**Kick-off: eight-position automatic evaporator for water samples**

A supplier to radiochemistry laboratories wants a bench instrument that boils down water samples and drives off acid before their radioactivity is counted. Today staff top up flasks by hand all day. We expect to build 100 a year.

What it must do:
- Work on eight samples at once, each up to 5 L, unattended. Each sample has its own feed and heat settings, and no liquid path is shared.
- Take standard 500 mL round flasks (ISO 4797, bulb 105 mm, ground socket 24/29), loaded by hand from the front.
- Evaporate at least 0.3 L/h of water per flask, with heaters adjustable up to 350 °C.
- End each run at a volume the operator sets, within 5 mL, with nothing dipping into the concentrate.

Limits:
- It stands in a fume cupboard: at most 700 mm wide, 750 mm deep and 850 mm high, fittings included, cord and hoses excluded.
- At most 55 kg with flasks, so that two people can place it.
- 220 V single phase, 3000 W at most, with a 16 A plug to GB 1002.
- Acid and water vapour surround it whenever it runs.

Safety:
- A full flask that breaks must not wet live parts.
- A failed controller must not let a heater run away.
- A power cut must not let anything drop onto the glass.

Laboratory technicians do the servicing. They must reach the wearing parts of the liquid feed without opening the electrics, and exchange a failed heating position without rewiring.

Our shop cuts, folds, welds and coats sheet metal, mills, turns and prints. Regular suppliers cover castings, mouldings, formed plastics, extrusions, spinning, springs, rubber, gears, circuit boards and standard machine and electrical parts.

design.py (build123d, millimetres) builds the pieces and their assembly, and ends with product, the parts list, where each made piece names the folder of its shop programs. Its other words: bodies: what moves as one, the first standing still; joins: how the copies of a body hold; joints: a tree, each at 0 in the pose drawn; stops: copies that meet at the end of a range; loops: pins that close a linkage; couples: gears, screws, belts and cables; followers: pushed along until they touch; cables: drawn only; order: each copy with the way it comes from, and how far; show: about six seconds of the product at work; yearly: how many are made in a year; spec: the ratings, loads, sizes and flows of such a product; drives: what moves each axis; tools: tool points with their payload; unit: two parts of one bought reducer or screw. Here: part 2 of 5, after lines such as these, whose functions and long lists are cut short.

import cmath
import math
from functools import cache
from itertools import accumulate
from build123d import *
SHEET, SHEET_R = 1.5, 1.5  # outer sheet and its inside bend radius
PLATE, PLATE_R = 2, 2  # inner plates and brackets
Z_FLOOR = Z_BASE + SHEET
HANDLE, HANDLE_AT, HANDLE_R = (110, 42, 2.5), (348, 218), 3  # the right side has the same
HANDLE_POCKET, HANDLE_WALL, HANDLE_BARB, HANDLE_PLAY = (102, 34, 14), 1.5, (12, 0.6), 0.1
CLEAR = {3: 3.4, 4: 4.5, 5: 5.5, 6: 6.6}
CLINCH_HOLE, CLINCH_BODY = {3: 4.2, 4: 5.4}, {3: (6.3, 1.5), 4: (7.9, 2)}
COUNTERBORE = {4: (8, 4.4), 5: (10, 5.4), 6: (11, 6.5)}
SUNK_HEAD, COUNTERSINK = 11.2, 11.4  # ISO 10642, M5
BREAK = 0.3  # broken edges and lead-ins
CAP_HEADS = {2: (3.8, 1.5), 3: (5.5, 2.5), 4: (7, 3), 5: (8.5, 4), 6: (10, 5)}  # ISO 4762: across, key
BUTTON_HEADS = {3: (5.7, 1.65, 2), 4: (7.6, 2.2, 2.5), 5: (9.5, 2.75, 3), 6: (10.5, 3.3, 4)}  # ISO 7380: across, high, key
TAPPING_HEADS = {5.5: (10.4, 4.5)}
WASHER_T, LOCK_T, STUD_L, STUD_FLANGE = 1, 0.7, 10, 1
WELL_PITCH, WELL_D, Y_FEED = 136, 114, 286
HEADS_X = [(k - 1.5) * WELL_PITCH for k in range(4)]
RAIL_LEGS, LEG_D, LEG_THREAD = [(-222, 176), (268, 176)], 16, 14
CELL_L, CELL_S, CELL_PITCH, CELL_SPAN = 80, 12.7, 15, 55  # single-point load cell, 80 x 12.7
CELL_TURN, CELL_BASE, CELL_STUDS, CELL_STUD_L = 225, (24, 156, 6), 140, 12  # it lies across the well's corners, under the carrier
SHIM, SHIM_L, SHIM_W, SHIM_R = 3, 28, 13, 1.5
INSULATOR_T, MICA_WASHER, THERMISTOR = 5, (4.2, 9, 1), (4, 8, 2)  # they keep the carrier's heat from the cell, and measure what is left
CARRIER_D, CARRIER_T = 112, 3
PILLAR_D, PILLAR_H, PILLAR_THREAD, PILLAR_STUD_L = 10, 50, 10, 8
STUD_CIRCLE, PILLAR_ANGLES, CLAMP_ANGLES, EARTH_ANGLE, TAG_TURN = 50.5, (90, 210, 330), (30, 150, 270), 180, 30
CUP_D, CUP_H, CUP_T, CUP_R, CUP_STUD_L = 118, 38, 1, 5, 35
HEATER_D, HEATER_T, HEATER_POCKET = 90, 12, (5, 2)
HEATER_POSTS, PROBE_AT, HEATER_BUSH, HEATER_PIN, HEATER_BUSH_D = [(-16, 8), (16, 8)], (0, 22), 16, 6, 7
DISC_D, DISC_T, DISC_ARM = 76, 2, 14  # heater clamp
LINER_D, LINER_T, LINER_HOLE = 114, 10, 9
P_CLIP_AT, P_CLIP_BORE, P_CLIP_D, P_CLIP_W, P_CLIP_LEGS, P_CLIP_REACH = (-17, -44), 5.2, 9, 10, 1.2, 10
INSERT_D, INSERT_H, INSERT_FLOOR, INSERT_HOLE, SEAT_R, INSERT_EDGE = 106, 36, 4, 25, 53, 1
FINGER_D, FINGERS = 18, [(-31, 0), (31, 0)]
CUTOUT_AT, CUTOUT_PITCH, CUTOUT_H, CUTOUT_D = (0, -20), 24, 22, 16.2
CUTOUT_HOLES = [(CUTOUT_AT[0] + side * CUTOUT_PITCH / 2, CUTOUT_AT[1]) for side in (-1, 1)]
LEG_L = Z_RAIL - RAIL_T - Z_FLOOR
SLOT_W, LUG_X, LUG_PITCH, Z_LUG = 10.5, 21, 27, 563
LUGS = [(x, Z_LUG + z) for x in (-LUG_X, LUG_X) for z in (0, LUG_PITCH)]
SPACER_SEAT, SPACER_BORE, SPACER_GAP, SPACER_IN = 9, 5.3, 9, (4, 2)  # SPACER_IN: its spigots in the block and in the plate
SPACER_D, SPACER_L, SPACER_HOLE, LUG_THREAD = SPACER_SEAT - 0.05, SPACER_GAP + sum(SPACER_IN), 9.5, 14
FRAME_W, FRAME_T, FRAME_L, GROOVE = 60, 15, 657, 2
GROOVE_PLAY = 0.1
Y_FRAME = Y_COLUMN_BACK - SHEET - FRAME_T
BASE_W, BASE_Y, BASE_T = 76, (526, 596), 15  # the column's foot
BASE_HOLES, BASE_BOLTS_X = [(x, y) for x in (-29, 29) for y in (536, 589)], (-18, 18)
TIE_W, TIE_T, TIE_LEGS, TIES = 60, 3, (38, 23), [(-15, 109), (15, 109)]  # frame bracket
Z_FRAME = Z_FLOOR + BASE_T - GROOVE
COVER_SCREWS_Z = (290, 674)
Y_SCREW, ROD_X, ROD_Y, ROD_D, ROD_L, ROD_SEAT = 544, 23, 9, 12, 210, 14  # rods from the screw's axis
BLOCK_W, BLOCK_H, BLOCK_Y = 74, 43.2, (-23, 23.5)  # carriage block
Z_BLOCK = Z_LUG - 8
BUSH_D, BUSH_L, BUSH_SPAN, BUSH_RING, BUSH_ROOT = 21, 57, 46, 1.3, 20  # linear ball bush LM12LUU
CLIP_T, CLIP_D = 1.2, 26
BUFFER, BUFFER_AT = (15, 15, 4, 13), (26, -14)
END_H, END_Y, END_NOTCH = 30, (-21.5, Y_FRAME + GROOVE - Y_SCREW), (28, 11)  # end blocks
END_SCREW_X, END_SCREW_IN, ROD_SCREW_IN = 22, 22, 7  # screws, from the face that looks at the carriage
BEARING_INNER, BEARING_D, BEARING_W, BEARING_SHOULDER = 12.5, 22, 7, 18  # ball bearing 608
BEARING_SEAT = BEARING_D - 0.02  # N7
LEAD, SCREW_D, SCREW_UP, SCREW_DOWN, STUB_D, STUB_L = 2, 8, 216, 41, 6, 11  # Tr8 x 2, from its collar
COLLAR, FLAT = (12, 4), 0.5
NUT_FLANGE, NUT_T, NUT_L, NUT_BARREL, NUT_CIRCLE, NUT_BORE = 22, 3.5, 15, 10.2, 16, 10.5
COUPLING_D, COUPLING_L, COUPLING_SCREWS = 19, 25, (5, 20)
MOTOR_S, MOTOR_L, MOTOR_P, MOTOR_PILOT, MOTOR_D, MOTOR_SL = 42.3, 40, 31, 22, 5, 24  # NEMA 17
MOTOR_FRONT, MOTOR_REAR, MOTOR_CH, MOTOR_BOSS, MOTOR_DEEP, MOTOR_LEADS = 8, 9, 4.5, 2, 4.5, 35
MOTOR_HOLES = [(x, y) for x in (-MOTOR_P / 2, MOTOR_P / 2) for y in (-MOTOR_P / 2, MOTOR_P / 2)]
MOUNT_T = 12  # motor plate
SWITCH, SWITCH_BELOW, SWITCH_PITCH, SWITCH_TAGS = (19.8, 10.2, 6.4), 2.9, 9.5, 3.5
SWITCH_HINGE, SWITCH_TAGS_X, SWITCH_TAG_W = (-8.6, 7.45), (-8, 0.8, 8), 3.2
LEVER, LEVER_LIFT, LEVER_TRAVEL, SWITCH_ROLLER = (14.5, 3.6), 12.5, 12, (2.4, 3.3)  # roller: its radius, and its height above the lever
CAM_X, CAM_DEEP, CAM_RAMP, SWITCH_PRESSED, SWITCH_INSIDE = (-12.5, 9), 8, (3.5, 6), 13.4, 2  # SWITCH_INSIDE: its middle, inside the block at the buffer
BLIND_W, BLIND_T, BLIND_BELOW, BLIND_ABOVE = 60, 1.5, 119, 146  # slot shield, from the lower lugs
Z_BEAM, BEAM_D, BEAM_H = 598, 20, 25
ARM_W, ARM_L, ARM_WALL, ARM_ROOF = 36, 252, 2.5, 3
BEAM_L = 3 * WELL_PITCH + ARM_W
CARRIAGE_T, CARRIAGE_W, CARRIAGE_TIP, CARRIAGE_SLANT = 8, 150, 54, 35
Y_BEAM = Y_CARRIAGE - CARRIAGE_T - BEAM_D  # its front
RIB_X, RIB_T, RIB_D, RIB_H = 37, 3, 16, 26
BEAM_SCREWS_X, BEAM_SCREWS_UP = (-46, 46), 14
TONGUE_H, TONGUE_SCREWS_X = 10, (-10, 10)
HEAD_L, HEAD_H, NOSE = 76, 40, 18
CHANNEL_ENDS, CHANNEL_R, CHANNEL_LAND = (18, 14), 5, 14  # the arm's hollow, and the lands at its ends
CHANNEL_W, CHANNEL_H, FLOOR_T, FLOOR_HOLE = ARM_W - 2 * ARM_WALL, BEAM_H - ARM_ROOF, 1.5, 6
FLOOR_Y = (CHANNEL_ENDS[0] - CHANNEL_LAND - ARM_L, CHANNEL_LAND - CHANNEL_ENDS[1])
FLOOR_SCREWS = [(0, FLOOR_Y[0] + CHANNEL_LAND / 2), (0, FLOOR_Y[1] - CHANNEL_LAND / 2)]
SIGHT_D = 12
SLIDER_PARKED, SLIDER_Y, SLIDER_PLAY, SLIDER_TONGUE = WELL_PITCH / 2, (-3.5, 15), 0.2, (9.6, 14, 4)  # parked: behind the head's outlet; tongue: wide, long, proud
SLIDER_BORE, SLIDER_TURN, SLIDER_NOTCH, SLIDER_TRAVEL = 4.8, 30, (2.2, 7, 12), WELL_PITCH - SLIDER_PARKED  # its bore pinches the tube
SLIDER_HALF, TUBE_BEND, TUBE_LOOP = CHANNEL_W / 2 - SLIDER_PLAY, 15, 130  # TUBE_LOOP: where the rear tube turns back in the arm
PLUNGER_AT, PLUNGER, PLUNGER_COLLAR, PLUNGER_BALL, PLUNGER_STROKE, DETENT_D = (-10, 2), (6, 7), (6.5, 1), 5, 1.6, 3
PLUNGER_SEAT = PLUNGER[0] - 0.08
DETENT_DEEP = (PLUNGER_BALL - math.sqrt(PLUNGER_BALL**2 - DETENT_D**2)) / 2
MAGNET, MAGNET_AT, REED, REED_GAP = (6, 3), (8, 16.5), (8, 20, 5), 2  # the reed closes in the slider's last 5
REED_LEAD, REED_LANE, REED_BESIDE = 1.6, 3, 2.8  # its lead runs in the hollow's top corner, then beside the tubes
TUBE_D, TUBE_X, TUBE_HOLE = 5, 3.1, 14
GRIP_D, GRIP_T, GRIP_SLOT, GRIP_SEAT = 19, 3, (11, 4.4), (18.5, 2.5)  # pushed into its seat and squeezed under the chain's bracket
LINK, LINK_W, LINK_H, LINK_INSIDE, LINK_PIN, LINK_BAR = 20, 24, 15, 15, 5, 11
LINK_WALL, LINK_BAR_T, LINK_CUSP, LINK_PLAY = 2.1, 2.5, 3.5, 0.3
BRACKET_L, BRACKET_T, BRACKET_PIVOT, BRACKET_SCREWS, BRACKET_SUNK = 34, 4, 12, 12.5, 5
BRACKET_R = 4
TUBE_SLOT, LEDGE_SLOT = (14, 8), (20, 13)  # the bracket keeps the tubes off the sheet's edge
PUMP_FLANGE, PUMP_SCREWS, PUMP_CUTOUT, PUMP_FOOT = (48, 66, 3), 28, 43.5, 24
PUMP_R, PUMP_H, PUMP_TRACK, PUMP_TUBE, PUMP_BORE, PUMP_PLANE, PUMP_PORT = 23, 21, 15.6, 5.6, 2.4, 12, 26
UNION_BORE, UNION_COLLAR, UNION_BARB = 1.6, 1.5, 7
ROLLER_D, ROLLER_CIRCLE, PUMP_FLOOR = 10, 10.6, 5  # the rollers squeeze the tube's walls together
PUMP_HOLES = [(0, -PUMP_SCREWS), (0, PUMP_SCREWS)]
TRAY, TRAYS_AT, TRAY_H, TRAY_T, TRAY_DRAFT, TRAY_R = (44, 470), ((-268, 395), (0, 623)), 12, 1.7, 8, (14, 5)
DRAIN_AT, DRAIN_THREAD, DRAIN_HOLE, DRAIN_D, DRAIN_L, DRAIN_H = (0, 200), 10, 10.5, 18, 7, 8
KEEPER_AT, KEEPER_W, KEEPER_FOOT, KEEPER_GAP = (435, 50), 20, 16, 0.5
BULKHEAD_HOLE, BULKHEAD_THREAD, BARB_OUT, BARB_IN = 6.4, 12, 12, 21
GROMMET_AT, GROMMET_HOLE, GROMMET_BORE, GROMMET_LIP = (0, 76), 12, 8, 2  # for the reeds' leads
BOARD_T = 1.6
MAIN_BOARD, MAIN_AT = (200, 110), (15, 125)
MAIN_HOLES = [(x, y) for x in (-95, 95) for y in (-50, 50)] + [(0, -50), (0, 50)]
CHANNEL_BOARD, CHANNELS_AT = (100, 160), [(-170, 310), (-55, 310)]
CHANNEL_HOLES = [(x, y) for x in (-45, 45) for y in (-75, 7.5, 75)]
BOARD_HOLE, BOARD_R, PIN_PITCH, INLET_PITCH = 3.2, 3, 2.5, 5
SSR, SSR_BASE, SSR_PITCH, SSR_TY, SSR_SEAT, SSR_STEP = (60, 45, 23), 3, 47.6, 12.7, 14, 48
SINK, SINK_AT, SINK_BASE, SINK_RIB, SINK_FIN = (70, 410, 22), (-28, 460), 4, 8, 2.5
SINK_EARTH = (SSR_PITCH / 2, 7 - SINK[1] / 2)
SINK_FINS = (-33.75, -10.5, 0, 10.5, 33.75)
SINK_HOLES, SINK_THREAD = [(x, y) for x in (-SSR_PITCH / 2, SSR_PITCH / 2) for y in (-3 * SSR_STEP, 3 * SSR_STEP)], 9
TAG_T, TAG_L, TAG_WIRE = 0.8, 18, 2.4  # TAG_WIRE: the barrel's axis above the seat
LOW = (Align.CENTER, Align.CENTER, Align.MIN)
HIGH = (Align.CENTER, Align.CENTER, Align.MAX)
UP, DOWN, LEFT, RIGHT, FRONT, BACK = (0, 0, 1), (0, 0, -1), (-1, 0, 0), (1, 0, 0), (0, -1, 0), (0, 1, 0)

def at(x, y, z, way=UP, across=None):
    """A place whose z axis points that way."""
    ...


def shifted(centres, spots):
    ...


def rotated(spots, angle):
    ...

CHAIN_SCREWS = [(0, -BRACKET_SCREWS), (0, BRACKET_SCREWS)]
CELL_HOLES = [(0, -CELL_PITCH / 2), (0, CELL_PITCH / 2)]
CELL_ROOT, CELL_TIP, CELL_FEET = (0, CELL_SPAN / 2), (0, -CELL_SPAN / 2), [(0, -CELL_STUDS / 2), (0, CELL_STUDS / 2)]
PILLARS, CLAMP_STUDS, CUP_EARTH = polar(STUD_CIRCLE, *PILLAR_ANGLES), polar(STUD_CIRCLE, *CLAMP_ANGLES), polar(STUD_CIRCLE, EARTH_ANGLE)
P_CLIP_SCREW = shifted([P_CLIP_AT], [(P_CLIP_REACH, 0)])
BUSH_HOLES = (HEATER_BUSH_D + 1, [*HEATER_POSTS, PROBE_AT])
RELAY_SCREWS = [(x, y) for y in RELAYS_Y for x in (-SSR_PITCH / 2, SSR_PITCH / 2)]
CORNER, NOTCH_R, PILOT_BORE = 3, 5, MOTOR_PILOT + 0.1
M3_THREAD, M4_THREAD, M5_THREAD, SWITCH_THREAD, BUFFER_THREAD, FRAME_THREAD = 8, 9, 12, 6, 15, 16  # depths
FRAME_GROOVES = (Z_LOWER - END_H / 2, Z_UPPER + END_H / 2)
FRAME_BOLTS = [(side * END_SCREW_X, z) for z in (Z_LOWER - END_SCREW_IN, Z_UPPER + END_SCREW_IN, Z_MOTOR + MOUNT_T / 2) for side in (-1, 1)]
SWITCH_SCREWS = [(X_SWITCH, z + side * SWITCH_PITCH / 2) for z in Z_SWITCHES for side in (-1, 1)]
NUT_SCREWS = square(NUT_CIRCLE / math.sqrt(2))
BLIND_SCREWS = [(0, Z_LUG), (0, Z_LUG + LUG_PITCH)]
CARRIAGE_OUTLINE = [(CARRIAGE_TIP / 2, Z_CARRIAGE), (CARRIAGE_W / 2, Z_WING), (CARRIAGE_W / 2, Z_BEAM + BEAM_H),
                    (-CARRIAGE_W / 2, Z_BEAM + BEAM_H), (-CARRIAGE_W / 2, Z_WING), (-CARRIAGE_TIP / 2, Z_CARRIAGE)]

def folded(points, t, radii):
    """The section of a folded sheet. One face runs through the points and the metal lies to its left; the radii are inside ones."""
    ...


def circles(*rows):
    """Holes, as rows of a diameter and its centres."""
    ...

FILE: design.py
def make_tray_keeper():
    """Holds the drip tray's rim down"""
    low = Z_FLOOR + TRAY_H + KEEPER_GAP
    with BuildPart() as keeper:
        extrude(Plane.XZ * folded([(0, KEEPER_AT[1] + 8), (0, low), (KEEPER_FOOT, low)], PLATE, [PLATE_R]), amount=KEEPER_W / 2, both=True)
        extrude(Plane.YZ * circles((CLINCH_HOLE[3], [(0, KEEPER_AT[1])])), amount=PLATE, mode=Mode.SUBTRACT)
    return keeper.part


def make_tube_grip():
    """Holds a head's two tubes at the length that is set, clear of the metal"""
    with BuildPart() as grip:
        with BuildSketch():
            Circle(GRIP_D / 2)
            SlotOverall(*GRIP_SLOT, mode=Mode.SUBTRACT)
            with Locations((0, -GRIP_SLOT[1] / 2)):
                SlotCenterPoint((0, 0), (0, REED_BESIDE - GRIP_SLOT[1] / 2), REED_LEAD, mode=Mode.SUBTRACT)  # for the reed's lead
        extrude(amount=GRIP_T)
    return grip.part


def make_arm_floor():
    """Closes the arm's hollow; the ends of its slot stop the slider midway between the wells and over the rear one, where its ball drops into a hole"""
    feed, (width, length, _) = Y_FEED - Y_BEAM, SLIDER_TONGUE
    detents = shifted([PLUNGER_AT], [(0, feed + SLIDER_PARKED), (0, feed + WELL_PITCH)])
    with BuildPart() as floor:
        with BuildSketch():
            with Locations((0, sum(FLOOR_Y) / 2)):
                RectangleRounded(CHANNEL_W - 2 * SLIDER_PLAY, FLOOR_Y[1] - FLOOR_Y[0] - 2 * SLIDER_PLAY, CHANNEL_R)
            with Locations((0, feed + SLIDER_PARKED + SLIDER_Y[0])):
                RectangleRounded(width + 2 * SLIDER_PLAY, length + SLIDER_TRAVEL, 1, align=(Align.CENTER, Align.MIN), mode=Mode.SUBTRACT)
            add(circles((FLOOR_HOLE, [(-TUBE_X, feed)]), (CLEAR[3], FLOOR_SCREWS), (DETENT_D, detents)), mode=Mode.SUBTRACT)
        extrude(amount=FLOOR_T)
    return floor.part


def make_carrier():
    """Bright, so that it also shades the load cell"""
    with BuildPart() as carrier:
        with BuildSketch():
            Circle(CARRIER_D / 2)
            add(circles((CLEAR[4], PILLARS + P_CLIP_SCREW + rotated(shifted([CELL_TIP], CELL_HOLES), CELL_TURN))), mode=Mode.SUBTRACT)
        extrude(amount=CARRIER_T)
    return carrier.part


def make_cell_base():
    """With two nuts off and two plugs out, a station lifts out on it"""
    with BuildPart() as base:
        with BuildSketch():
            RectangleRounded(*CELL_BASE[:2], 6)
            add(circles((3, [CELL_TIP])), mode=Mode.SUBTRACT)  # M3
        extrude(amount=CELL_BASE[2])
        with Locations(*[at(x, y, 0, DOWN) for x, y in shifted([CELL_ROOT], CELL_HOLES) + CELL_FEET]):
            CounterSinkHole(CLEAR[5] / 2, COUNTERSINK / 2, counter_sink_angle=90)
    return base.part


def make_heater_clamp():
    """Rides on three light springs and holds the heater flat against the cup's floor, and carries the cut-out on the hot side of the liner"""
    with BuildPart() as clamp:
        with BuildSketch():
            Circle(DISC_D / 2)
            with PolarLocations(STUD_CIRCLE / 2, len(CLAMP_STUDS), CLAMP_ANGLES[0]):
                SlotCenterToCenter(STUD_CIRCLE, DISC_ARM)
            add(circles((CLEAR[4], CLAMP_STUDS), BUSH_HOLES, (3, CUTOUT_HOLES)), mode=Mode.SUBTRACT)  # M3
        extrude(amount=DISC_T)
    return clamp.part


def cell_packing(t, hole):
    with BuildPart() as packing:
        with BuildSketch():
            RectangleRounded(SHIM_W, SHIM_L, SHIM_R)
            add(circles((hole, CELL_HOLES)), mode=Mode.SUBTRACT)
        extrude(amount=t)
    return packing.part


def make_cell_shim():
    return cell_packing(SHIM, CLEAR[5])


def make_cell_insulator():
    """Between carrier and load cell; with the mica under the screws' heads it passes 0.04 W/K"""
    return cell_packing(INSULATOR_T, CLEAR[4])


# ================================================================ Spun, formed, printed and turned pieces
def make_cup():
    """Has no hole: it holds what is spilt, and stands earthed between the heater and everything that a hand can reach."""
    with BuildPart() as cup:
        revolve(Plane.XZ * folded([(0, 0), (CUP_D / 2, 0), (CUP_D / 2, CUP_H)], CUP_T, [CUP_R]), Axis.Z)
    return cup.part


def tray_body(inset):
    """The drip tray as a solid, less a skin of that thickness."""
    lean = math.tan(math.radians(TRAY_DRAFT))
    side = (TRAY_H - inset) * lean + inset * math.hypot(1, lean)
    with BuildPart() as body:
        with BuildSketch(Plane.XY.offset(inset)):
            RectangleRounded(TRAY[0] - 2 * side, TRAY[1] - 2 * side, TRAY_R[0] - side)
        extrude(amount=2 * TRAY_H, taper=-TRAY_DRAFT)
        fillet(body.faces().sort_by(Axis.Z)[0].edges(), TRAY_R[1] - inset)
    return body.part


def make_drip_tray():
    with BuildPart() as tray:
        add(tray_body(0))
        add(tray_body(TRAY_T), mode=Mode.SUBTRACT)
        split(bisect_by=Plane.XY.offset(TRAY_H), keep=Keep.BOTTOM)
        extrude(circles((DRAIN_HOLE, [DRAIN_AT])), amount=TRAY_T, mode=Mode.SUBTRACT)
    return tray.part


def make_insert():
    """Seats a 500 mL round flask in the cup, whose round corner centres it."""
    with BuildPart() as insert:
        Cylinder(INSERT_D / 2, INSERT_H, align=LOW)
        with Locations((0, 0, INSERT_FLOOR + SEAT_R)):
            Sphere(SEAT_R, rotation=(0, 0, 90), mode=Mode.SUBTRACT)
        chamfer([e for e in insert.edges().filter_by(GeomType.CIRCLE) if e.is_closed and e.radius == INSERT_D / 2], INSERT_EDGE)
        fillet(insert.faces().filter_by(Plane.XY).sort_by(Axis.Z)[-1].inner_wires()[0].edges(), 2 * INSERT_EDGE)
        Hole(INSERT_HOLE / 2)
        with Locations(*FINGERS):
            Hole(FINGER_D / 2)  # for thumb and finger
    return insert.part


def make_tube_slider():
    """Leads the second tube out of the arm. Pushed back, it feeds the rear well; parked midway, it leaves that well free for loading"""
    (front, rear), (width, length, proud), low = SLIDER_Y, SLIDER_TONGUE, FLOOR_T + SLIDER_PLAY
    with BuildPart() as slider:
        with BuildSketch(Plane.XY.offset(low)):
            with Locations((0, (front + rear) / 2)):
                RectangleRounded(2 * SLIDER_HALF, rear - front, 2)
        extrude(amount=CHANNEL_H - SLIDER_PLAY - low)
        with BuildSketch(Plane.XY.offset(low)):
            with Locations((0, front + length / 2)):
                RectangleRounded(width, length, 2)
        extrude(amount=-low - proud)
        with BuildSketch(Plane.XY.offset(low)):  # way for the tube's fixed strand
            mouth, side, high = SLIDER_NOTCH
            knee = front + (side - mouth) / math.tan(math.radians(SLIDER_TURN))
            Polygon((mouth, front), (SLIDER_HALF, front), (SLIDER_HALF, rear), (side, rear), (side, knee), align=None)
        extrude(amount=high - low, mode=Mode.SUBTRACT)
        with Locations((CHANNEL_W / 2, 0, CHANNEL_H)):
            Box(2 * REED_LANE, 2 * rear, 2 * REED_LANE, mode=Mode.SUBTRACT)  # way for the reed's lead
        with Locations(at(*PLUNGER_AT, low, DOWN)):
            CounterBoreHole(PLUNGER_SEAT / 2, PLUNGER_COLLAR[0] / 2 + SLIDER_PLAY, PLUNGER_COLLAR[1], PLUNGER[1] + 1)
        with Locations(at(MAGNET_AT[0], rear, MAGNET_AT[1], BACK)):
            Hole(MAGNET[0] / 2 + 0.1, MAGNET[1])
        with BuildLine(Plane.YZ.rotated((0, 0, SLIDER_TURN))):
            Line((0, -proud), (0, FLOOR_T))
            RadiusArc((0, FLOOR_T), (TUBE_BEND, FLOOR_T + TUBE_BEND), TUBE_BEND)
            Line((TUBE_BEND, FLOOR_T + TUBE_BEND), (TUBE_BEND + TUBE_D, FLOOR_T + TUBE_BEND))
        with BuildSketch(Plane.XY.offset(-proud)):
            Circle(SLIDER_BORE / 2)
        sweep(mode=Mode.SUBTRACT)
    return slider.part


def make_leg():
    with BuildPart() as leg:
        Cylinder(LEG_D / 2, LEG_L, align=LOW)
        chamfer(leg.edges().filter_by(GeomType.CIRCLE), 0.5)
        with Locations(at(0, 0, 0, DOWN), at(0, 0, LEG_L)):
            Hole(5 / 2, LEG_THREAD)  # M5
    return leg.part


def make_lug_spacer():
    """Stands in a seat of the carriage block, clear of the slot shield, and dowels the carriage plate"""
    with BuildPart() as spacer:
        Cylinder(SPACER_D / 2, SPACER_L, align=LOW)
        chamfer(spacer.edges().filter_by(GeomType.CIRCLE), BREAK)
        Hole(SPACER_BORE / 2)
    return spacer.part


# ================================================================ Milled pieces
def make_column_frame():
    """Lies on its back: y runs up the column in the product's heights, z toward the front"""
    with BuildPart() as frame:
        with Locations((0, Z_FRAME, 0)):
            Box(FRAME_W, FRAME_L, FRAME_T, align=(Align.CENTER, Align.MIN, Align.MIN))
        with Locations(*[(0, y, FRAME_T) for y in FRAME_GROOVES]):
            Box(FRAME_W, END_H + GROOVE_PLAY, GROOVE, align=HIGH, mode=Mode.SUBTRACT)
        with Locations(*[at(x, y, 0, DOWN) for x, y in FRAME_BOLTS]):
            CounterBoreHole(CLEAR[5] / 2, COUNTERBORE[5][0] / 2, COUNTERBORE[5][1])
        with Locations(*[(x, y, FRAME_T) for x, y in TIES]):
            Hole(CLEAR[4] / 2)
        with Locations(*[at(0, y, 0, DOWN) for y in COVER_SCREWS_Z]):
            Hole(4 / 2)  # M4
        with Locations(*[(x, y, FRAME_T) for x, y in SWITCH_SCREWS]):
            Hole(2 / 2, SWITCH_THREAD)  # M2
        with Locations(*[at(x, Z_FRAME, FRAME_T / 2, FRONT) for x in BASE_BOLTS_X]):
            Hole(6 / 2, FRAME_THREAD)  # M6
    return frame.part


def make_column_foot():
    """In the product's x and y"""
    middle = Y_FRAME + FRAME_T / 2
    with BuildPart() as foot:
        with BuildSketch():
            with Locations((0, sum(BASE_Y) / 2)):
                RectangleRounded(BASE_W, BASE_Y[1] - BASE_Y[0], CORNER)
        extrude(amount=BASE_T)
        with Locations((0, middle, BASE_T)):
            Box(BASE_W, FRAME_T + GROOVE_PLAY, GROOVE, align=HIGH, mode=Mode.SUBTRACT)
        with Locations(*[at(x, middle, 0, DOWN) for x in BASE_BOLTS_X]):
            CounterBoreHole(CLEAR[6] / 2, COUNTERBORE[6][0] / 2, COUNTERBORE[6][1])
        with Locations(*BASE_HOLES):
            Hole(6 / 2)  # M6
    return foot.part


def end_outline():
    with BuildSketch() as outline:
        with Locations((0, sum(END_Y) / 2)):
            Rectangle(BLOCK_W, END_Y[1] - END_Y[0])
        fillet(outline.vertices().group_by(Axis.Y)[0], CORNER)
    return outline.sketch


def make_end_block():
    """About the screw's axis, with the face that looks at the carriage on z = 0; the upper one is turned over"""
    with BuildPart() as block:
        with BuildSketch():
            add(end_outline())
            with Locations((0, END_Y[1])):
                RectangleRounded(END_NOTCH[0], 2 * END_NOTCH[1], NOTCH_R, mode=Mode.SUBTRACT)  # way for the switch's cable
        extrude(amount=-END_H)
        with Locations(at(0, 0, 0), at(0, 0, -END_H, DOWN)):
            CounterBoreHole(BEARING_SHOULDER / 2, BEARING_SEAT / 2, BEARING_W)  # for a 608 bearing
        with Locations((-ROD_X, ROD_Y), (ROD_X, ROD_Y)):
            Hole(ROD_D / 2, ROD_SEAT)  # H7
        chamfer([e for e in block.edges().filter_by(GeomType.CIRCLE) if e.is_closed and e.radius != BEARING_SHOULDER / 2 and round(e.arc_center.Z) in (0, -END_H)], BREAK)
        with Locations(*[(side * BUFFER_AT[0], BUFFER_AT[1]) for side in (-1, 1)]):
            Hole(4 / 2, BUFFER_THREAD)  # M4
        with Locations(*[at(side * END_SCREW_X, END_Y[1], -END_SCREW_IN, BACK) for side in (-1, 1)]):
            Hole(5 / 2, M5_THREAD)
        for way in (LEFT, RIGHT):
            with Locations(at(way[0] * ROD_X, ROD_Y, -ROD_SCREW_IN, way)):
                Cylinder(4 / 2, BLOCK_W, align=LOW, mode=Mode.SUBTRACT)  # M4 for the rod's set screw
    return block.part


def make_motor_plate():
    """NEMA 17 face below"""
    rear = Y_FRAME - Y_SCREW
    with BuildPart() as plate:
        with BuildSketch() as outline:
            with Locations((0, (END_Y[0] + rear) / 2)):
                Rectangle(FRAME_W, rear - END_Y[0])
            fillet(outline.vertices().group_by(Axis.Y)[0], CORNER)
            add(circles((PILOT_BORE, [(0, 0)]), (CLEAR[3], MOTOR_HOLES)), mode=Mode.SUBTRACT)
        extrude(amount=MOUNT_T)
        chamfer([e for e in plate.edges().filter_by(GeomType.CIRCLE) if e.radius > MOTOR_PILOT / 2], BREAK)
        with Locations(*[at(side * END_SCREW_X, rear, MOUNT_T / 2, BACK) for side in (-1, 1)]):
            Hole(5 / 2, M5_THREAD)
    return plate.part


def make_carriage_block():
    """About the screw's axis"""
    with BuildPart() as block:
        with BuildSketch():
            with Locations((0, sum(BLOCK_Y) / 2)):
                RectangleRounded(BLOCK_W, BLOCK_Y[1] - BLOCK_Y[0], CORNER)
            add(circles((BUSH_D, [(-ROD_X, ROD_Y), (ROD_X, ROD_Y)]), (NUT_BORE, [(0, 0)])), mode=Mode.SUBTRACT)  # H7 for the ball bushes
        extrude(amount=BLOCK_H)
        chamfer([e for e in block.edges().filter_by(GeomType.CIRCLE) if e.is_closed], BREAK)
        with Locations(*[at(x, y, 0, DOWN) for x, y in NUT_SCREWS]):
            Hole(3 / 2, M3_THREAD)
        with Locations(*[at(x, BLOCK_Y[0], z - Z_BLOCK, FRONT) for x, z in LUGS]):
            CounterBoreHole(5 / 2, SPACER_SEAT / 2, SPACER_IN[0], LUG_THREAD)  # M5
        with BuildSketch(Plane.XZ.offset(-BLOCK_Y[1])):  # groove for the switches, with a ramp at each end
            (left, cam), (rise, run) = CAM_X, CAM_RAMP
            Polygon((left, 0), (cam + rise, 0), (cam, run), (cam, BLOCK_H - run), (cam + rise, BLOCK_H), (left, BLOCK_H), align=None)
        extrude(amount=CAM_DEEP, mode=Mode.SUBTRACT)
        with Locations(*[at(x, BLOCK_Y[0], z - Z_BLOCK, FRONT) for x, z in BLIND_SCREWS]):
            Hole(3 / 2, M3_THREAD)
    return block.part


def make_slot_shield():
    """Rides behind the column's slots and keeps them shut; y is the product's height."""
    with BuildPart() as shield:
        with BuildSketch():
            with Locations((0, Z_LUG + (BLIND_ABOVE - BLIND_BELOW) / 2)):
                RectangleRounded(BLIND_W, BLIND_ABOVE + BLIND_BELOW, CORNER)
            add(circles((SPACER_HOLE, LUGS), (CLEAR[3], BLIND_SCREWS)), mode=Mode.SUBTRACT)
        extrude(amount=BLIND_T)
    return shield.part


def make_carriage_plate():
    """Lies on its back; y is the product's height. The beam rests on its two ribs."""
    with BuildPart() as plate:
        with BuildSketch():
            Polygon(*CARRIAGE_OUTLINE, align=None)
            add(circles((CLEAR[5], LUGS + [(x, Z_BEAM + BEAM_SCREWS_UP) for x in BEAM_SCREWS_X])), mode=Mode.SUBTRACT)
        extrude(amount=CARRIAGE_T)
        extrude(circles((SPACER_SEAT, LUGS)), amount=SPACER_IN[1], mode=Mode.SUBTRACT)
        with BuildSketch(Plane.YZ.offset(-RIB_X), Plane.YZ.offset(RIB_X)):
            Polygon((Z_BEAM - RIB_H, CARRIAGE_T), (Z_BEAM, CARRIAGE_T), (Z_BEAM, CARRIAGE_T + RIB_D), align=None)
        extrude(amount=RIB_T / 2, both=True)
    return plate.part


def make_beam():
    """From the middle of its lower front edge."""
    with BuildPart() as beam:
        Box(BEAM_L, BEAM_D, BEAM_H, align=(Align.CENTER, Align.MIN, Align.MIN))
        with Locations(*[(x, BEAM_D / 2) for x in HEADS_X]):  # notches for the arms' tongues
            Box(ARM_W + GROOVE_PLAY, BEAM_D, TONGUE_H, align=LOW, mode=Mode.SUBTRACT)
        with Locations(*[at(x + dx, BEAM_D / 2, TONGUE_H, DOWN) for x in HEADS_X for dx in TONGUE_SCREWS_X]):
            Hole(4 / 2, M4_THREAD)
        with Locations(*[at(x, BEAM_D, BEAM_SCREWS_UP, BACK) for x in BEAM_SCREWS_X]):
            Hole(5 / 2, M5_THREAD)
    return beam.part


def make_arm():
    """Arm and head in one, from the underside of the shoulder that meets the beam."""
    nose, neck, feed = -ARM_L, HEAD_L - ARM_L, Y_FEED - Y_BEAM
    with BuildPart() as arm:
        with BuildSketch(Plane.YZ):
            Polygon((nose, 0), (BEAM_D, 0), (BEAM_D, TONGUE_H), (0, TONGUE_H), (0, BEAM_H), (neck, BEAM_H), (neck, HEAD_H),
                    (nose + NOSE, HEAD_H), (nose, HEAD_H - NOSE), align=None)
        extrude(amount=ARM_W / 2, both=True)
        with BuildSketch():
            with Locations((0, (nose + CHANNEL_ENDS[0] - CHANNEL_ENDS[1]) / 2)):
                RectangleRounded(CHANNEL_W, ARM_L - sum(CHANNEL_ENDS), CHANNEL_R)
        extrude(amount=CHANNEL_H, mode=Mode.SUBTRACT)
        with BuildSketch():
            with Locations((0, sum(FLOOR_Y) / 2)):
                RectangleRounded(CHANNEL_W, FLOOR_Y[1] - FLOOR_Y[0], CHANNEL_R)
        extrude(amount=FLOOR_T, mode=Mode.SUBTRACT)
        with Locations(*[at(x, y, FLOOR_T, DOWN) for x, y in FLOOR_SCREWS]):
            Hole(3 / 2, M3_THREAD)
        with BuildSketch(Plane.XY.offset(HEAD_H)):  # seat of the chain's end bracket
            with Locations((0, feed)):
                RectangleRounded(LINK_W + 1, BRACKET_L + 1, BRACKET_R)
        extrude(amount=-BRACKET_SUNK, mode=Mode.SUBTRACT)
        with Locations((0, feed, HEAD_H - BRACKET_SUNK)):
            CounterBoreHole(TUBE_HOLE / 2, GRIP_SEAT[0] / 2, GRIP_SEAT[1])
        with Locations(*shifted([(0, feed)], CHAIN_SCREWS)):
            Hole(3 / 2)  # M3
        with Locations((0, feed + WELL_PITCH)):
            Hole(SIGHT_D / 2)  # shows the slider when it stands over the rear well
        with Locations(*[at(x, BEAM_D / 2, 0, DOWN) for x in TONGUE_SCREWS_X]):
            CounterBoreHole(CLEAR[4] / 2, COUNTERBORE[4][0] / 2, COUNTERBORE[4][1])
    return arm.part


def sink_section():
    with BuildSketch() as section:
        with Locations((0, SINK[2])):
            Rectangle(SINK[0], SINK_BASE, align=(Align.CENTER, Align.MAX))
        with Locations(*[(x, 0) for x in SINK_FINS]):
            Rectangle(SINK_FIN, SINK[2], align=(Align.CENTER, Align.MIN))
        with GridLocations(SSR_PITCH, 0, 2, 1):
            Rectangle(SINK_RIB, SINK[2], align=(Align.CENTER, Align.MIN))
    return section.sketch

def make_heat_sink():
    """An extrusion that stands on its fins"""
    with BuildPart() as sink:
        extrude(Plane.XZ * sink_section(), amount=SINK[1] / 2, both=True)
        with Locations(*[at(x, y, SINK[2]) for x, y in [*RELAY_SCREWS, SINK_EARTH]], *[at(x, y, 0, DOWN) for x, y in SINK_HOLES]):
            Hole(4 / 2, SINK_THREAD)  # M4
    return sink.part


def bare_board(size, holes):
    with BuildPart() as board:
        with BuildSketch():
            RectangleRounded(*size, BOARD_R)
            add(circles((BOARD_HOLE, holes)), mode=Mode.SUBTRACT)
        extrude(amount=BOARD_T)
    return board.part


def make_main_board():
    return bare_board(MAIN_BOARD, MAIN_HOLES)


def make_channel_board():
    return bare_board(CHANNEL_BOARD, CHANNEL_HOLES)


# ================================================================ Fasteners
def hexagon(across_flats, z=0):
    with BuildSketch(Plane.XY.offset(z)) as section:
        RegularPolygon(across_flats / 2, 6, major_radius=False)
    return section.sketch


def turned(*points):
    """A body of revolution about z, from its radii and heights."""
    with BuildPart() as body:
        with BuildSketch(Plane.XZ):
            Polygon(*points, align=None)
        revolve(axis=Axis.Z)
    return body.part


def make_cap_screw(d, length):
    head, key = CAP_HEADS[d]
    with BuildPart() as screw:
        add(turned((0, -length), (d / 2, -length), (d / 2, 0), (head / 2, 0), (head / 2, 0.9 * d), (head / 2 - 0.1 * d, d), (0, d)))
        extrude(hexagon(key, d), amount=-0.55 * d, mode=Mode.SUBTRACT)
    return screw.part


def make_button_screw(d, length):
    head, height, key = BUTTON_HEADS[d]
    with BuildPart() as screw:
        with BuildSketch(Plane.XZ):
            with BuildLine():
                Polyline((0.6 * key, height), (0, height), (0, -length), (d / 2, -length), (d / 2, 0), (head / 2, 0), (head / 2, 0.15 * height))
                RadiusArc((head / 2, 0.15 * height), (0.6 * key, height), -0.55 * head)
            make_face()
        revolve(axis=Axis.Z)
        extrude(hexagon(key, height), amount=-0.6 * height, mode=Mode.SUBTRACT)
    return screw.part


def make_sunk_screw(d, length):
    with BuildPart() as screw:
        add(turned((0, -length), (d / 2, -length), (d / 2, (d - SUNK_HEAD) / 2), (SUNK_HEAD / 2, 0), (0, 0)))
        extrude(hexagon(BUTTON_HEADS[d][2]), amount=-0.4 * d, mode=Mode.SUBTRACT)
    return screw.part


def make_tapping_screw(d, length):
    head, height = TAPPING_HEADS[d]
    with BuildPart() as screw:
        add(turned((0, -length), (0.1 * d, -length), (d / 2, 0.8 * d - length), (d / 2, 0), (head / 2, 0), (head / 2, 0.6 * height), (head / 3, height), (0, height)))
        with Locations((0, 0, height)):
            Box(d, d / 5, height, mode=Mode.SUBTRACT)
            Box(d / 5, d, height, mode=Mode.SUBTRACT)
    return screw.part


def make_set_screw(d, length):
    with BuildPart() as screw:
        add(turned((0, -length), (0.39 * d, -length), (d / 2, 0.12 * d - length), (d / 2, 0), (0, 0)))
        extrude(hexagon(d / 2), amount=-d / 2, mode=Mode.SUBTRACT)
    return screw.part


def make_hex_screw(d, length, across_flats, height):
    with BuildPart() as screw:
        extrude(hexagon(across_flats), amount=height)
        Cylinder(d / 2, length, align=HIGH)
    return screw.part


def make_nut(d, across_flats, height):
    with BuildPart() as nut:
        extrude(hexagon(across_flats), amount=height)
        Hole(d / 2)
    return nut.part


def make_locknut():
    """ISO 10511, M8 x 1. It adjusts the lower pair of bearings: run up only until their end play is gone, and never tightened."""
    with BuildPart() as nut:
        extrude(hexagon(13), amount=6.8)
        add(turned((0, 0), (6.5, 0), (7.5, 0.8), (7.5, 6), (6.5, 6.8), (0, 6.8)), mode=Mode.INTERSECT)
        add(turned((0, 6.8), (6.1, 6.8), (6.1, 8.3), (5.2, 9.2), (0, 9.2)))
        Hole(SCREW_D / 2)
    return nut.part


def make_ring(bore, d, height):
    return turned((bore / 2, 0), (d / 2, 0), (d / 2, height), (bore / 2, height))


def make_lock_washer(d):
    """DIN 6798 A, pressed flat."""
    outside = 1.5 * d + 2
    with BuildPart() as washer:
        add(make_ring(d + 0.3, outside, LOCK_T))
        with PolarLocations(outside / 2, 12):
            Box(d / 2.5, 0.5, LOCK_T, align=LOW, mode=Mode.SUBTRACT)
    return washer.part


def make_clinch_nut(d):
    shank, (across, height) = CLINCH_HOLE[d] / 2, CLINCH_BODY[d]
    return turned((d / 2, -0.9), (shank, -0.9), (shank, 0), (across / 2, 0), (across / 2, height), (d / 2, height))


def make_pin(d, length):
    """A guide rod, a motor's shaft or a disc magnet."""
    return turned((0, 0), (d / 2 - BREAK, 0), (d / 2, BREAK), (d / 2, length - BREAK), (d / 2 - BREAK, length), (0, length))


def make_clinch_stud(d):
    return turned((0, 0), (d / 2, 0), (d / 2, STUD_L - 0.5), (d / 2 - 0.5, STUD_L), (0, STUD_L))


def make_grommet():
    """The wall's face is z = 0."""
    bore, groove, lip, back = GROMMET_BORE / 2, GROMMET_HOLE / 2, GROMMET_HOLE / 2 + GROMMET_LIP, -SHEET - GROMMET_LIP
    return turned((bore, back), (lip, back), (lip, -SHEET), (groove, -SHEET), (groove, 0), (lip, 0), (lip, GROMMET_LIP), (bore, GROMMET_LIP))


def make_handle():
    """A recessed handle, which snaps into the sheet; its frame seats on z = 0."""
    (length, width, deep), (barb_w, barb) = HANDLE_POCKET, HANDLE_BARB
    with BuildPart() as handle:
        with BuildSketch():
            RectangleRounded(*HANDLE[:2], HANDLE_R)
        extrude(amount=HANDLE[2])
        fillet(handle.faces().sort_by(Axis.Z)[-1].edges(), 1)
        with BuildSketch():
            RectangleRounded(length, width, HANDLE_R)
        extrude(amount=-deep)
        with BuildSketch(Plane.YZ):
            Polygon((width / 2, -SHEET), (width / 2, -deep / 2), (width / 2 + barb, -SHEET), align=None)
            mirror(about=Plane.YZ)
        extrude(amount=barb_w / 2, both=True)
        with BuildSketch(Plane.XY.offset(HANDLE[2])):
            RectangleRounded(length - 2 * HANDLE_WALL, width - 2 * HANDLE_WALL, HANDLE_R - HANDLE_WALL)
        extrude(amount=HANDLE_WALL - deep - HANDLE[2], mode=Mode.SUBTRACT)
    return handle.part


def make_ring_tag(d):
    with BuildPart() as tag:
        with BuildSketch():
            Circle(d / 2 + 2.5)
            Rectangle(TAG_L / 2, 4, align=(Align.MIN, Align.CENTER))
            Circle(d / 2 + 0.2, mode=Mode.SUBTRACT)
        extrude(amount=TAG_T)
        with Locations(at(TAG_L, 0, TAG_WIRE, RIGHT)):
            Cylinder(TAG_WIRE - 0.1, TAG_L - 8, align=HIGH)
    return tag.part


def make_foot_stud(d, height, stud, length):
    return turned((0, -2), (d / 2 - 1, -2), (d / 2 - 1, 0), (stud / 2, 0), (stud / 2, length), (0, length))


def make_foot_rubber(d, height, stud, length):
    with BuildPart() as rubber:
        add(turned((0, -height), (0.42 * d, -height), (d / 2, 0), (d / 2 - 1, 0), (d / 2 - 1, -2), (0, -2)))
        fillet(rubber.edges().group_by(Axis.Z)[0], 0.06 * d)
    return rubber.part


def make_weld_stud(d, length):
    """ISO 13918 PT, from the sheet."""
    flange = d / 2 + 0.75
    return turned((0, 0), (flange, 0), (flange, STUD_FLANGE), (d / 2, STUD_FLANGE), (d / 2, length), (0, length))


# ================================================================ Bought parts of the lift
def motor_block(top, tall):
    with BuildPart() as block:
        with Locations((0, 0, top)):
            Box(MOTOR_S, MOTOR_S, tall, align=HIGH)
        chamfer(block.edges().filter_by(Axis.Z), MOTOR_CH)
    return block.part


def make_motor_caps():
    """NEMA 17 flange on z = 0; the leads leave toward -y."""
    with BuildPart() as caps:
        add([motor_block(0, MOTOR_FRONT), motor_block(MOTOR_REAR - MOTOR_L, MOTOR_REAR)])
        Cylinder(MOTOR_PILOT / 2, MOTOR_BOSS, align=LOW)
        with Locations((0, 0, MOTOR_BOSS)):
            Hole(MOTOR_D / 2 + 0.05, MOTOR_BOSS + MOTOR_FRONT - 1)
        with Locations(*MOTOR_HOLES):
            Hole(3 / 2, MOTOR_DEEP)  # M3
    return caps.part


def make_motor_stator():
    return motor_block(-MOTOR_FRONT, MOTOR_L - MOTOR_FRONT - MOTOR_REAR)


def make_motor_shaft():
    with BuildPart() as shaft:
        with Locations((0, 0, 1.2 - MOTOR_FRONT)):
            add(make_pin(MOTOR_D, MOTOR_SL + MOTOR_FRONT - 1.2))
        with Locations((0, MOTOR_D / 2 - FLAT, MOTOR_SL)):
            Box(MOTOR_D, MOTOR_D, 15, align=(Align.CENTER, Align.MIN, Align.MAX), mode=Mode.SUBTRACT)
    return shaft.part


def make_coupling():
    with BuildPart() as coupling:
        Cylinder(COUPLING_D / 2, COUPLING_L, align=LOW)
        chamfer(coupling.edges().filter_by(GeomType.CIRCLE), 0.5)
        Cylinder(MOTOR_D / 2 + 0.01, COUPLING_L, align=LOW, mode=Mode.SUBTRACT)
        with Locations((0, 0, COUPLING_L)):
            Hole(STUB_D / 2 + 0.01, COUPLING_L / 2)
        for k in (-1, 0, 1):  # the slits that let it flex
            with Locations(Location((0, 0, COUPLING_L / 2 + 2 * k), (0, 0, 120 * k)) * Pos(-3, 0, 0)):
                Box(COUPLING_D, COUPLING_D, 0.6, align=(Align.MIN, Align.CENTER, Align.CENTER), mode=Mode.SUBTRACT)
        with Locations(*[at(0, 0, z, LEFT) for z in COUPLING_SCREWS]):
            Cylinder(4 / 2, COUPLING_D, align=LOW, mode=Mode.SUBTRACT)  # M4
    return coupling.part


def make_lead_screw():
    """From the underside of its collar."""
    r, end = SCREW_D / 2, -SCREW_DOWN - STUB_L
    with BuildPart() as screw:
        add(turned((0, end), (STUB_D / 2, end), (STUB_D / 2, -SCREW_DOWN), (r, -SCREW_DOWN), (r, 0), (COLLAR[0] / 2, 0), (COLLAR[0] / 2, COLLAR[1]),
                   (r, COLLAR[1]), (r, SCREW_UP - 0.5), (r - 0.5, SCREW_UP), (0, SCREW_UP)))
        with Locations((FLAT - STUB_D / 2, 0, end)):
            Box(STUB_D, STUB_D, STUB_L - 1, align=(Align.MAX, Align.CENTER, Align.MIN), mode=Mode.SUBTRACT)
    return screw.part


def make_lead_nut():
    with BuildPart() as nut:
        Cylinder(NUT_FLANGE / 2, NUT_T, align=HIGH)
        Cylinder(NUT_BARREL / 2, NUT_L - NUT_T, align=LOW)
        Hole(SCREW_D / 2 + 0.05)
        with Locations(*NUT_SCREWS):
            Hole(3.5 / 2)
    return nut.part


def make_bearing_outer():
    r, seal, bore = BEARING_D / 2, 8.3, BEARING_INNER / 2 + 0.1
    return turned((bore, 0.3), (seal, 0.3), (seal, 0), (r, 0), (r, BEARING_W), (seal, BEARING_W), (seal, BEARING_W - 0.3), (bore, BEARING_W - 0.3))


def make_ball_bush():
    with BuildPart() as bush:
        Cylinder(BUSH_D / 2, BUSH_L, align=LOW)
        chamfer(bush.edges().filter_by(GeomType.CIRCLE), 0.4)
        with Locations((0, 0, (BUSH_L - BUSH_SPAN) / 2), (0, 0, (BUSH_L + BUSH_SPAN) / 2 - BUSH_RING)):
            add(make_ring(BUSH_ROOT, 2 * BUSH_D, BUSH_RING), mode=Mode.SUBTRACT)
        Hole(ROD_D / 2 + 0.02)
    return bush.part


def make_circlip():
    with BuildPart() as clip:
        with BuildSketch():
            with Locations((0, -0.5)):
                Circle(CLIP_D / 2 - 0.8)
            with Locations((0, BUSH_ROOT / 2)):
                RectangleRounded(11.6, 7, 1.5)
            Circle(BUSH_ROOT / 2, mode=Mode.SUBTRACT)
            Rectangle(3.6, CLIP_D, align=(Align.CENTER, Align.MIN), mode=Mode.SUBTRACT)
            add(circles((2, [(-3.8, 11.4), (3.8, 11.4)])), mode=Mode.SUBTRACT)
        extrude(amount=CLIP_T)
    return clip.part


def make_switch_case():
    with BuildPart() as case:
        with Locations((0, -SWITCH_BELOW)):
            Box(*SWITCH, align=(Align.CENTER, Align.MIN, Align.MIN))
        with GridLocations(SWITCH_PITCH, 0, 2, 1):
            Hole(2.35 / 2)
        with Locations((*SWITCH_HINGE, SWITCH[2] / 2)):
            Cylinder(0.45, LEVER[1] + 0.2, mode=Mode.SUBTRACT)
    return case.part


def make_switch_lever():
    with BuildPart() as lever:
        with Locations(Location((*SWITCH_HINGE, SWITCH[2] / 2), (0, 0, LEVER_LIFT))):
            Cylinder(0.4, LEVER[1])
            Box(LEVER[0], 0.3, LEVER[1], align=(Align.MIN, Align.CENTER, Align.CENTER))
            with Locations((LEVER[0], SWITCH_ROLLER[1])):
                Cylinder(SWITCH_ROLLER[0], LEVER[1] - 0.6)
                Box(2, SWITCH_ROLLER[1], LEVER[1], align=(Align.CENTER, Align.MAX, Align.CENTER))
    return lever.part


def make_switch_tags():
    with BuildPart() as tags:
        with Locations(*[(x, -SWITCH_BELOW, SWITCH[2] / 2) for x in SWITCH_TAGS_X]):
            Box(0.5, SWITCH_TAGS, SWITCH_TAG_W, align=(Align.CENTER, Align.MAX, Align.CENTER))
    return tags.part


def make_plunger_body():
    """A smooth ball plunger with a collar, whose face is z = 0."""
    (d, length), (collar, high), bore = PLUNGER, PLUNGER_COLLAR, PLUNGER_BALL / 2 + 0.03
    return turned((0, -length), (d / 2, -length), (d / 2, -high), (collar / 2, -high), (collar / 2, 0), (bore, 0), (bore, high - length), (0, high - length))


def make_plunger_ball():
    with BuildPart() as ball:
        with Locations((0, 0, SLIDER_PLAY + DETENT_DEEP - PLUNGER_BALL / 2)):
            Sphere(PLUNGER_BALL / 2)
    return ball.part


def make_reed():
    """From the corner of its front end that lies in the corner of the arm's hollow."""
    with BuildPart() as reed:
        Box(*REED, align=(Align.MAX, Align.MIN, Align.MAX))
    return reed.part


# ================================================================ Cable chains
def link_plate(pivot, other):
    """Half of a link's side: round about one pivot, and hollow about the other for the next link."""
    with BuildSketch() as plate:
        with Locations((pivot, 0)):
            Circle(LINK_H / 2)
        with Locations((pivot + math.copysign((LINK - LINK_CUSP) / 2, other - pivot), 0)):
            Rectangle(LINK - LINK_CUSP, LINK_H)
        with Locations((other, 0)):
            Circle(LINK_H / 2 + LINK_PLAY, mode=Mode.SUBTRACT)
    return plate.sketch


@cache
def chain_link():
    """From its eyes at the origin to its pins along x."""
    inner, outer = LINK_INSIDE / 2, LINK_W / 2
    with BuildPart() as link:
        extrude(Plane.XY.offset(inner) * link_plate(LINK, 0), amount=LINK_WALL)
        extrude(Plane.XY.offset(outer) * link_plate(0, LINK), amount=-LINK_WALL)
        with Locations((LINK / 2, 0, inner)):
            Box(LINK - LINK_H - 2 * LINK_PLAY, LINK_H, outer - inner, align=LOW)
        with Locations((LINK, 0, inner)):
            Cylinder(LINK_PIN / 2, outer - inner, align=LOW)
        Hole(LINK_PIN / 2 + 0.1)
        mirror(about=Plane.XY)
        with Locations(*[(LINK / 2, side * (LINK_H - LINK_BAR_T) / 2) for side in (-1, 1)]):
            Box(LINK_BAR, LINK_BAR_T, LINK_INSIDE)
    return link.part


def make_chain_run(links):
    with BuildPart() as run:
        with Locations(*[Plane.YZ.location * Location((y, z, 0), (0, 0, heading)) for y, z, heading in links]):
            add(chain_link())
    return run.part


def make_chain_bracket(pins):
    """An end bracket with pins or with eyes, from the middle of its seat."""
    wall = LINK_INSIDE / 2 if pins else LINK_W / 2 - LINK_WALL
    with BuildPart() as bracket:
        with BuildSketch():
            RectangleRounded(LINK_W, BRACKET_L, BRACKET_R)
            SlotOverall(*TUBE_SLOT, mode=Mode.SUBTRACT)
            add(circles((CLEAR[3], CHAIN_SCREWS)), mode=Mode.SUBTRACT)
        extrude(amount=BRACKET_T)
        with BuildSketch(Plane.YZ.offset(wall)):
            Rectangle(LINK_H, BRACKET_PIVOT - LINK_H / 2 - LINK_PLAY, align=(Align.CENTER, Align.MIN))
            Rectangle(LINK_H - 4, BRACKET_PIVOT, align=(Align.CENTER, Align.MIN))
            with Locations((0, BRACKET_PIVOT)):
                Circle(LINK_H / 2)
        extrude(amount=LINK_WALL)
        with Locations(at(wall, 0, BRACKET_PIVOT, RIGHT)):
            if pins:
                Cylinder(LINK_PIN / 2, LINK_W / 2 - wall, align=LOW)
            else:
                Cylinder(LINK_PIN / 2 + 0.1, LINK_WALL, align=LOW, mode=Mode.SUBTRACT)
        split(bisect_by=Plane.YZ)
        mirror(about=Plane.YZ)
    return bracket.part


# ================================================================ Pumps and fittings
def make_pump_head():
    """Its flange seats on z = 0, the motor lies below and the ports point to -y."""
    with BuildPart() as head:
        with BuildSketch():
            RectangleRounded(*PUMP_FLANGE[:2], 5)
            add(circles((CLEAR[3], PUMP_HOLES)), mode=Mode.SUBTRACT)
        extrude(amount=PUMP_FLANGE[2])
        extrude(pump_outline(), amount=PUMP_H)
        with Locations((0, 0, PUMP_H)):
            CounterBoreHole(MOTOR_PILOT / 2, PUMP_TRACK + PUMP_TUBE / 2, PUMP_H - PUMP_FLOOR)
        with Locations(*[at(side * PUMP_TRACK, 0, PUMP_PLANE, FRONT) for side in (-1, 1)]):
            Cylinder(PUMP_TUBE / 2 - 0.01, PUMP_PORT, align=LOW, mode=Mode.SUBTRACT)
    return head.part


def pump_outline():
    with BuildSketch() as outline:
        Circle(PUMP_R)
        Rectangle(2 * PUMP_R, PUMP_FOOT, align=(Align.CENTER, Align.MAX))
    return outline.sketch


def make_pump_cover():
    with BuildPart() as cover:
        extrude(Plane.XY.offset(PUMP_H) * pump_outline(), amount=2)
        with Locations(*[(x, y, PUMP_H + 2) for x, y in ((0, 20.7), (-19, -20), (19, -20))]):
            Cylinder(2, 1.3, align=LOW)  # heads of its three screws
    return cover.part


def make_pump_rotor():
    """Three rollers between two cheeks, on the motor's shaft."""
    low, high = PUMP_FLOOR + 0.5, PUMP_H - 0.5
    with BuildPart() as rotor:
        with Locations((0, 0, 1.2 - MOTOR_FRONT)):
            Cylinder(MOTOR_D / 2, high + MOTOR_FRONT - 1.2, align=LOW)
        with Locations((0, 0, low), (0, 0, high - 1.5)):
            Cylinder(ROLLER_CIRCLE + 2, 1.5, align=LOW)
        with Locations((0, 0, low + 1.5)):
            with PolarLocations(ROLLER_CIRCLE, 3, 30):
                Cylinder(ROLLER_D / 2, high - low - 3, align=LOW)
    return rotor.part


def make_pump_tube():
    with BuildPart() as tube:
        with BuildLine(Plane.XY.offset(PUMP_PLANE)):
            Line((-PUMP_TRACK, -PUMP_PORT), (-PUMP_TRACK, 0))
            ThreePointArc((-PUMP_TRACK, 0), (0, PUMP_TRACK), (PUMP_TRACK, 0))
            Line((PUMP_TRACK, 0), (PUMP_TRACK, -PUMP_PORT))
        with BuildSketch(Plane((-PUMP_TRACK, -PUMP_PORT, PUMP_PLANE), RIGHT, BACK)):
            Circle(PUMP_TUBE / 2 - 0.02)
            Circle(PUMP_BORE / 2, mode=Mode.SUBTRACT)
        sweep()
    return tube.part


def make_pump_unions():
    """Barbs in both ends of the pump's tube, for feed tubes of 3 mm bore."""
    bore, stem, tip = UNION_BORE / 2, PUMP_BORE / 2, UNION_COLLAR + UNION_BARB
    with BuildPart() as unions:
        with Locations(*[at(side * PUMP_TRACK, -PUMP_PORT, PUMP_PLANE, FRONT) for side in (-1, 1)]):
            add(turned((bore, -UNION_BARB), (stem, -UNION_BARB), (stem, 0), (3, 0), (3, UNION_COLLAR), (1.6, UNION_COLLAR),
                       (1.6, tip - 3), (2, tip - 3), (1.4, tip), (bore, tip)))
    return unions.part


def make_bulkhead():
    """Barbed both sides for a tube of 3 mm bore; its hexagon seats on z = 0."""
    bore, stem, barb = PUMP_BORE / 2, 1.6, 2
    with BuildPart() as fitting:
        add(turned((bore, BARB_OUT), (stem - 0.1, BARB_OUT), (barb, BARB_OUT - 3), (stem, BARB_OUT - 3), (stem, 0), (3, 0), (3, -BULKHEAD_THREAD),
                   (stem, -BULKHEAD_THREAD), (stem, 3 - BARB_IN), (barb, 3 - BARB_IN), (stem - 0.1, -BARB_IN), (bore, -BARB_IN)))
        extrude(hexagon(10), amount=3)
        Hole(bore)
    return fitting.part


def make_drain_bolt():
    """A hollow banjo bolt; its head seats in the tray on z = 0."""
    with BuildPart() as bolt:
        add(turned((0, -DRAIN_L), (DRAIN_THREAD / 2, -DRAIN_L), (DRAIN_THREAD / 2, 0), (DRAIN_D / 2, 0), (DRAIN_D / 2 - 1, 1), (0, 1)))
        extrude(hexagon(6, 1), amount=-DRAIN_L - 1, mode=Mode.SUBTRACT)
    return bolt.part


def make_drain_elbow():
    """Seats under the floor on z = 0; its barb, for a waste hose of 6 mm bore, points to -x."""
    with BuildPart() as elbow:
        Cylinder(DRAIN_D / 2, DRAIN_H, align=HIGH)
        with Locations(at(0, 0, -DRAIN_H / 2 - 0.5, LEFT)):
            add(turned((0, 0), (3, 0), (3, 19), (3.4, 19), (2.8, 23), (0, 23)))
            Cylinder(2, 23, align=LOW, mode=Mode.SUBTRACT)
        Hole(DRAIN_THREAD / 2, DRAIN_H - 1)
    return elbow.part


# ================================================================ Heating stations
def make_load_cell():
    """From the underside of its free end, between the two screws."""
    with BuildPart() as cell:
        with Locations((0, CELL_SPAN / 2)):
            Box(CELL_S, CELL_L, CELL_S, align=LOW)
        with Locations(*[at(0, CELL_SPAN / 2 + side * 4.5, CELL_S / 2, RIGHT) for side in (-1, 1)]):
            Hole(5.4)  # leaves the two thin beams
        with Locations(*CELL_HOLES):
            Hole(4 / 2)  # M4
        with Locations(*shifted([(0, CELL_SPAN)], CELL_HOLES)):
            Hole(5 / 2)  # M5
    return cell.part


def make_pillar():
    with BuildPart() as pillar:
        Cylinder(PILLAR_D / 2, PILLAR_H, align=LOW)
        with Locations(at(0, 0, 0, DOWN), at(0, 0, PILLAR_H)):
            Hole(4 / 2, PILLAR_THREAD)  # M4
    return pillar.part


def make_liner():
    """Lies loose on the springs' washers, inside the skirt, and carries nothing."""
    with BuildPart() as liner:
        with BuildSketch():
            Circle(LINER_D / 2)
            add(circles((LINER_HOLE, CLAMP_STUDS + CUP_EARTH), BUSH_HOLES, (CUTOUT_D + 1, [CUTOUT_AT])), mode=Mode.SUBTRACT)
            with PolarLocations(STUD_CIRCLE + PILLAR_D / 2, len(PILLARS), PILLAR_ANGLES[0]):
                SlotCenterToCenter(PILLAR_D, PILLAR_D + 1, mode=Mode.SUBTRACT)
        extrude(amount=LINER_T)
    return liner.part


def make_thermistor():
    with BuildPart() as thermistor:
        Box(*THERMISTOR, align=LOW)
    return thermistor.part


def make_lead_clip():
    """A P-clip with its cushion; the leads run along y, and its screw stands at +x."""
    with BuildPart() as clip:
        with BuildSketch(Plane.XZ):
            Rectangle(P_CLIP_REACH + P_CLIP_W / 2, P_CLIP_LEGS, align=Align.MIN)
            with Locations((0, P_CLIP_D / 2)):
                Circle(P_CLIP_D / 2)
                Circle(P_CLIP_BORE / 2, mode=Mode.SUBTRACT)
        extrude(amount=P_CLIP_W / 2, both=True)
        with Locations((P_CLIP_REACH, 0)):
            Hole(CLEAR[4] / 2)
    return clip.part


def make_heater_plate():
    with BuildPart() as plate:
        Cylinder(HEATER_D / 2, HEATER_T, align=LOW)
        fillet(plate.edges().filter_by(GeomType.CIRCLE), 1.5)
        extrude(circles((HEATER_BUSH_D, BUSH_HOLES[1])), amount=-HEATER_BUSH)
        extrude(circles((HEATER_POCKET[0], CUTOUT_HOLES)), amount=HEATER_POCKET[1], mode=Mode.SUBTRACT)
    return plate.part
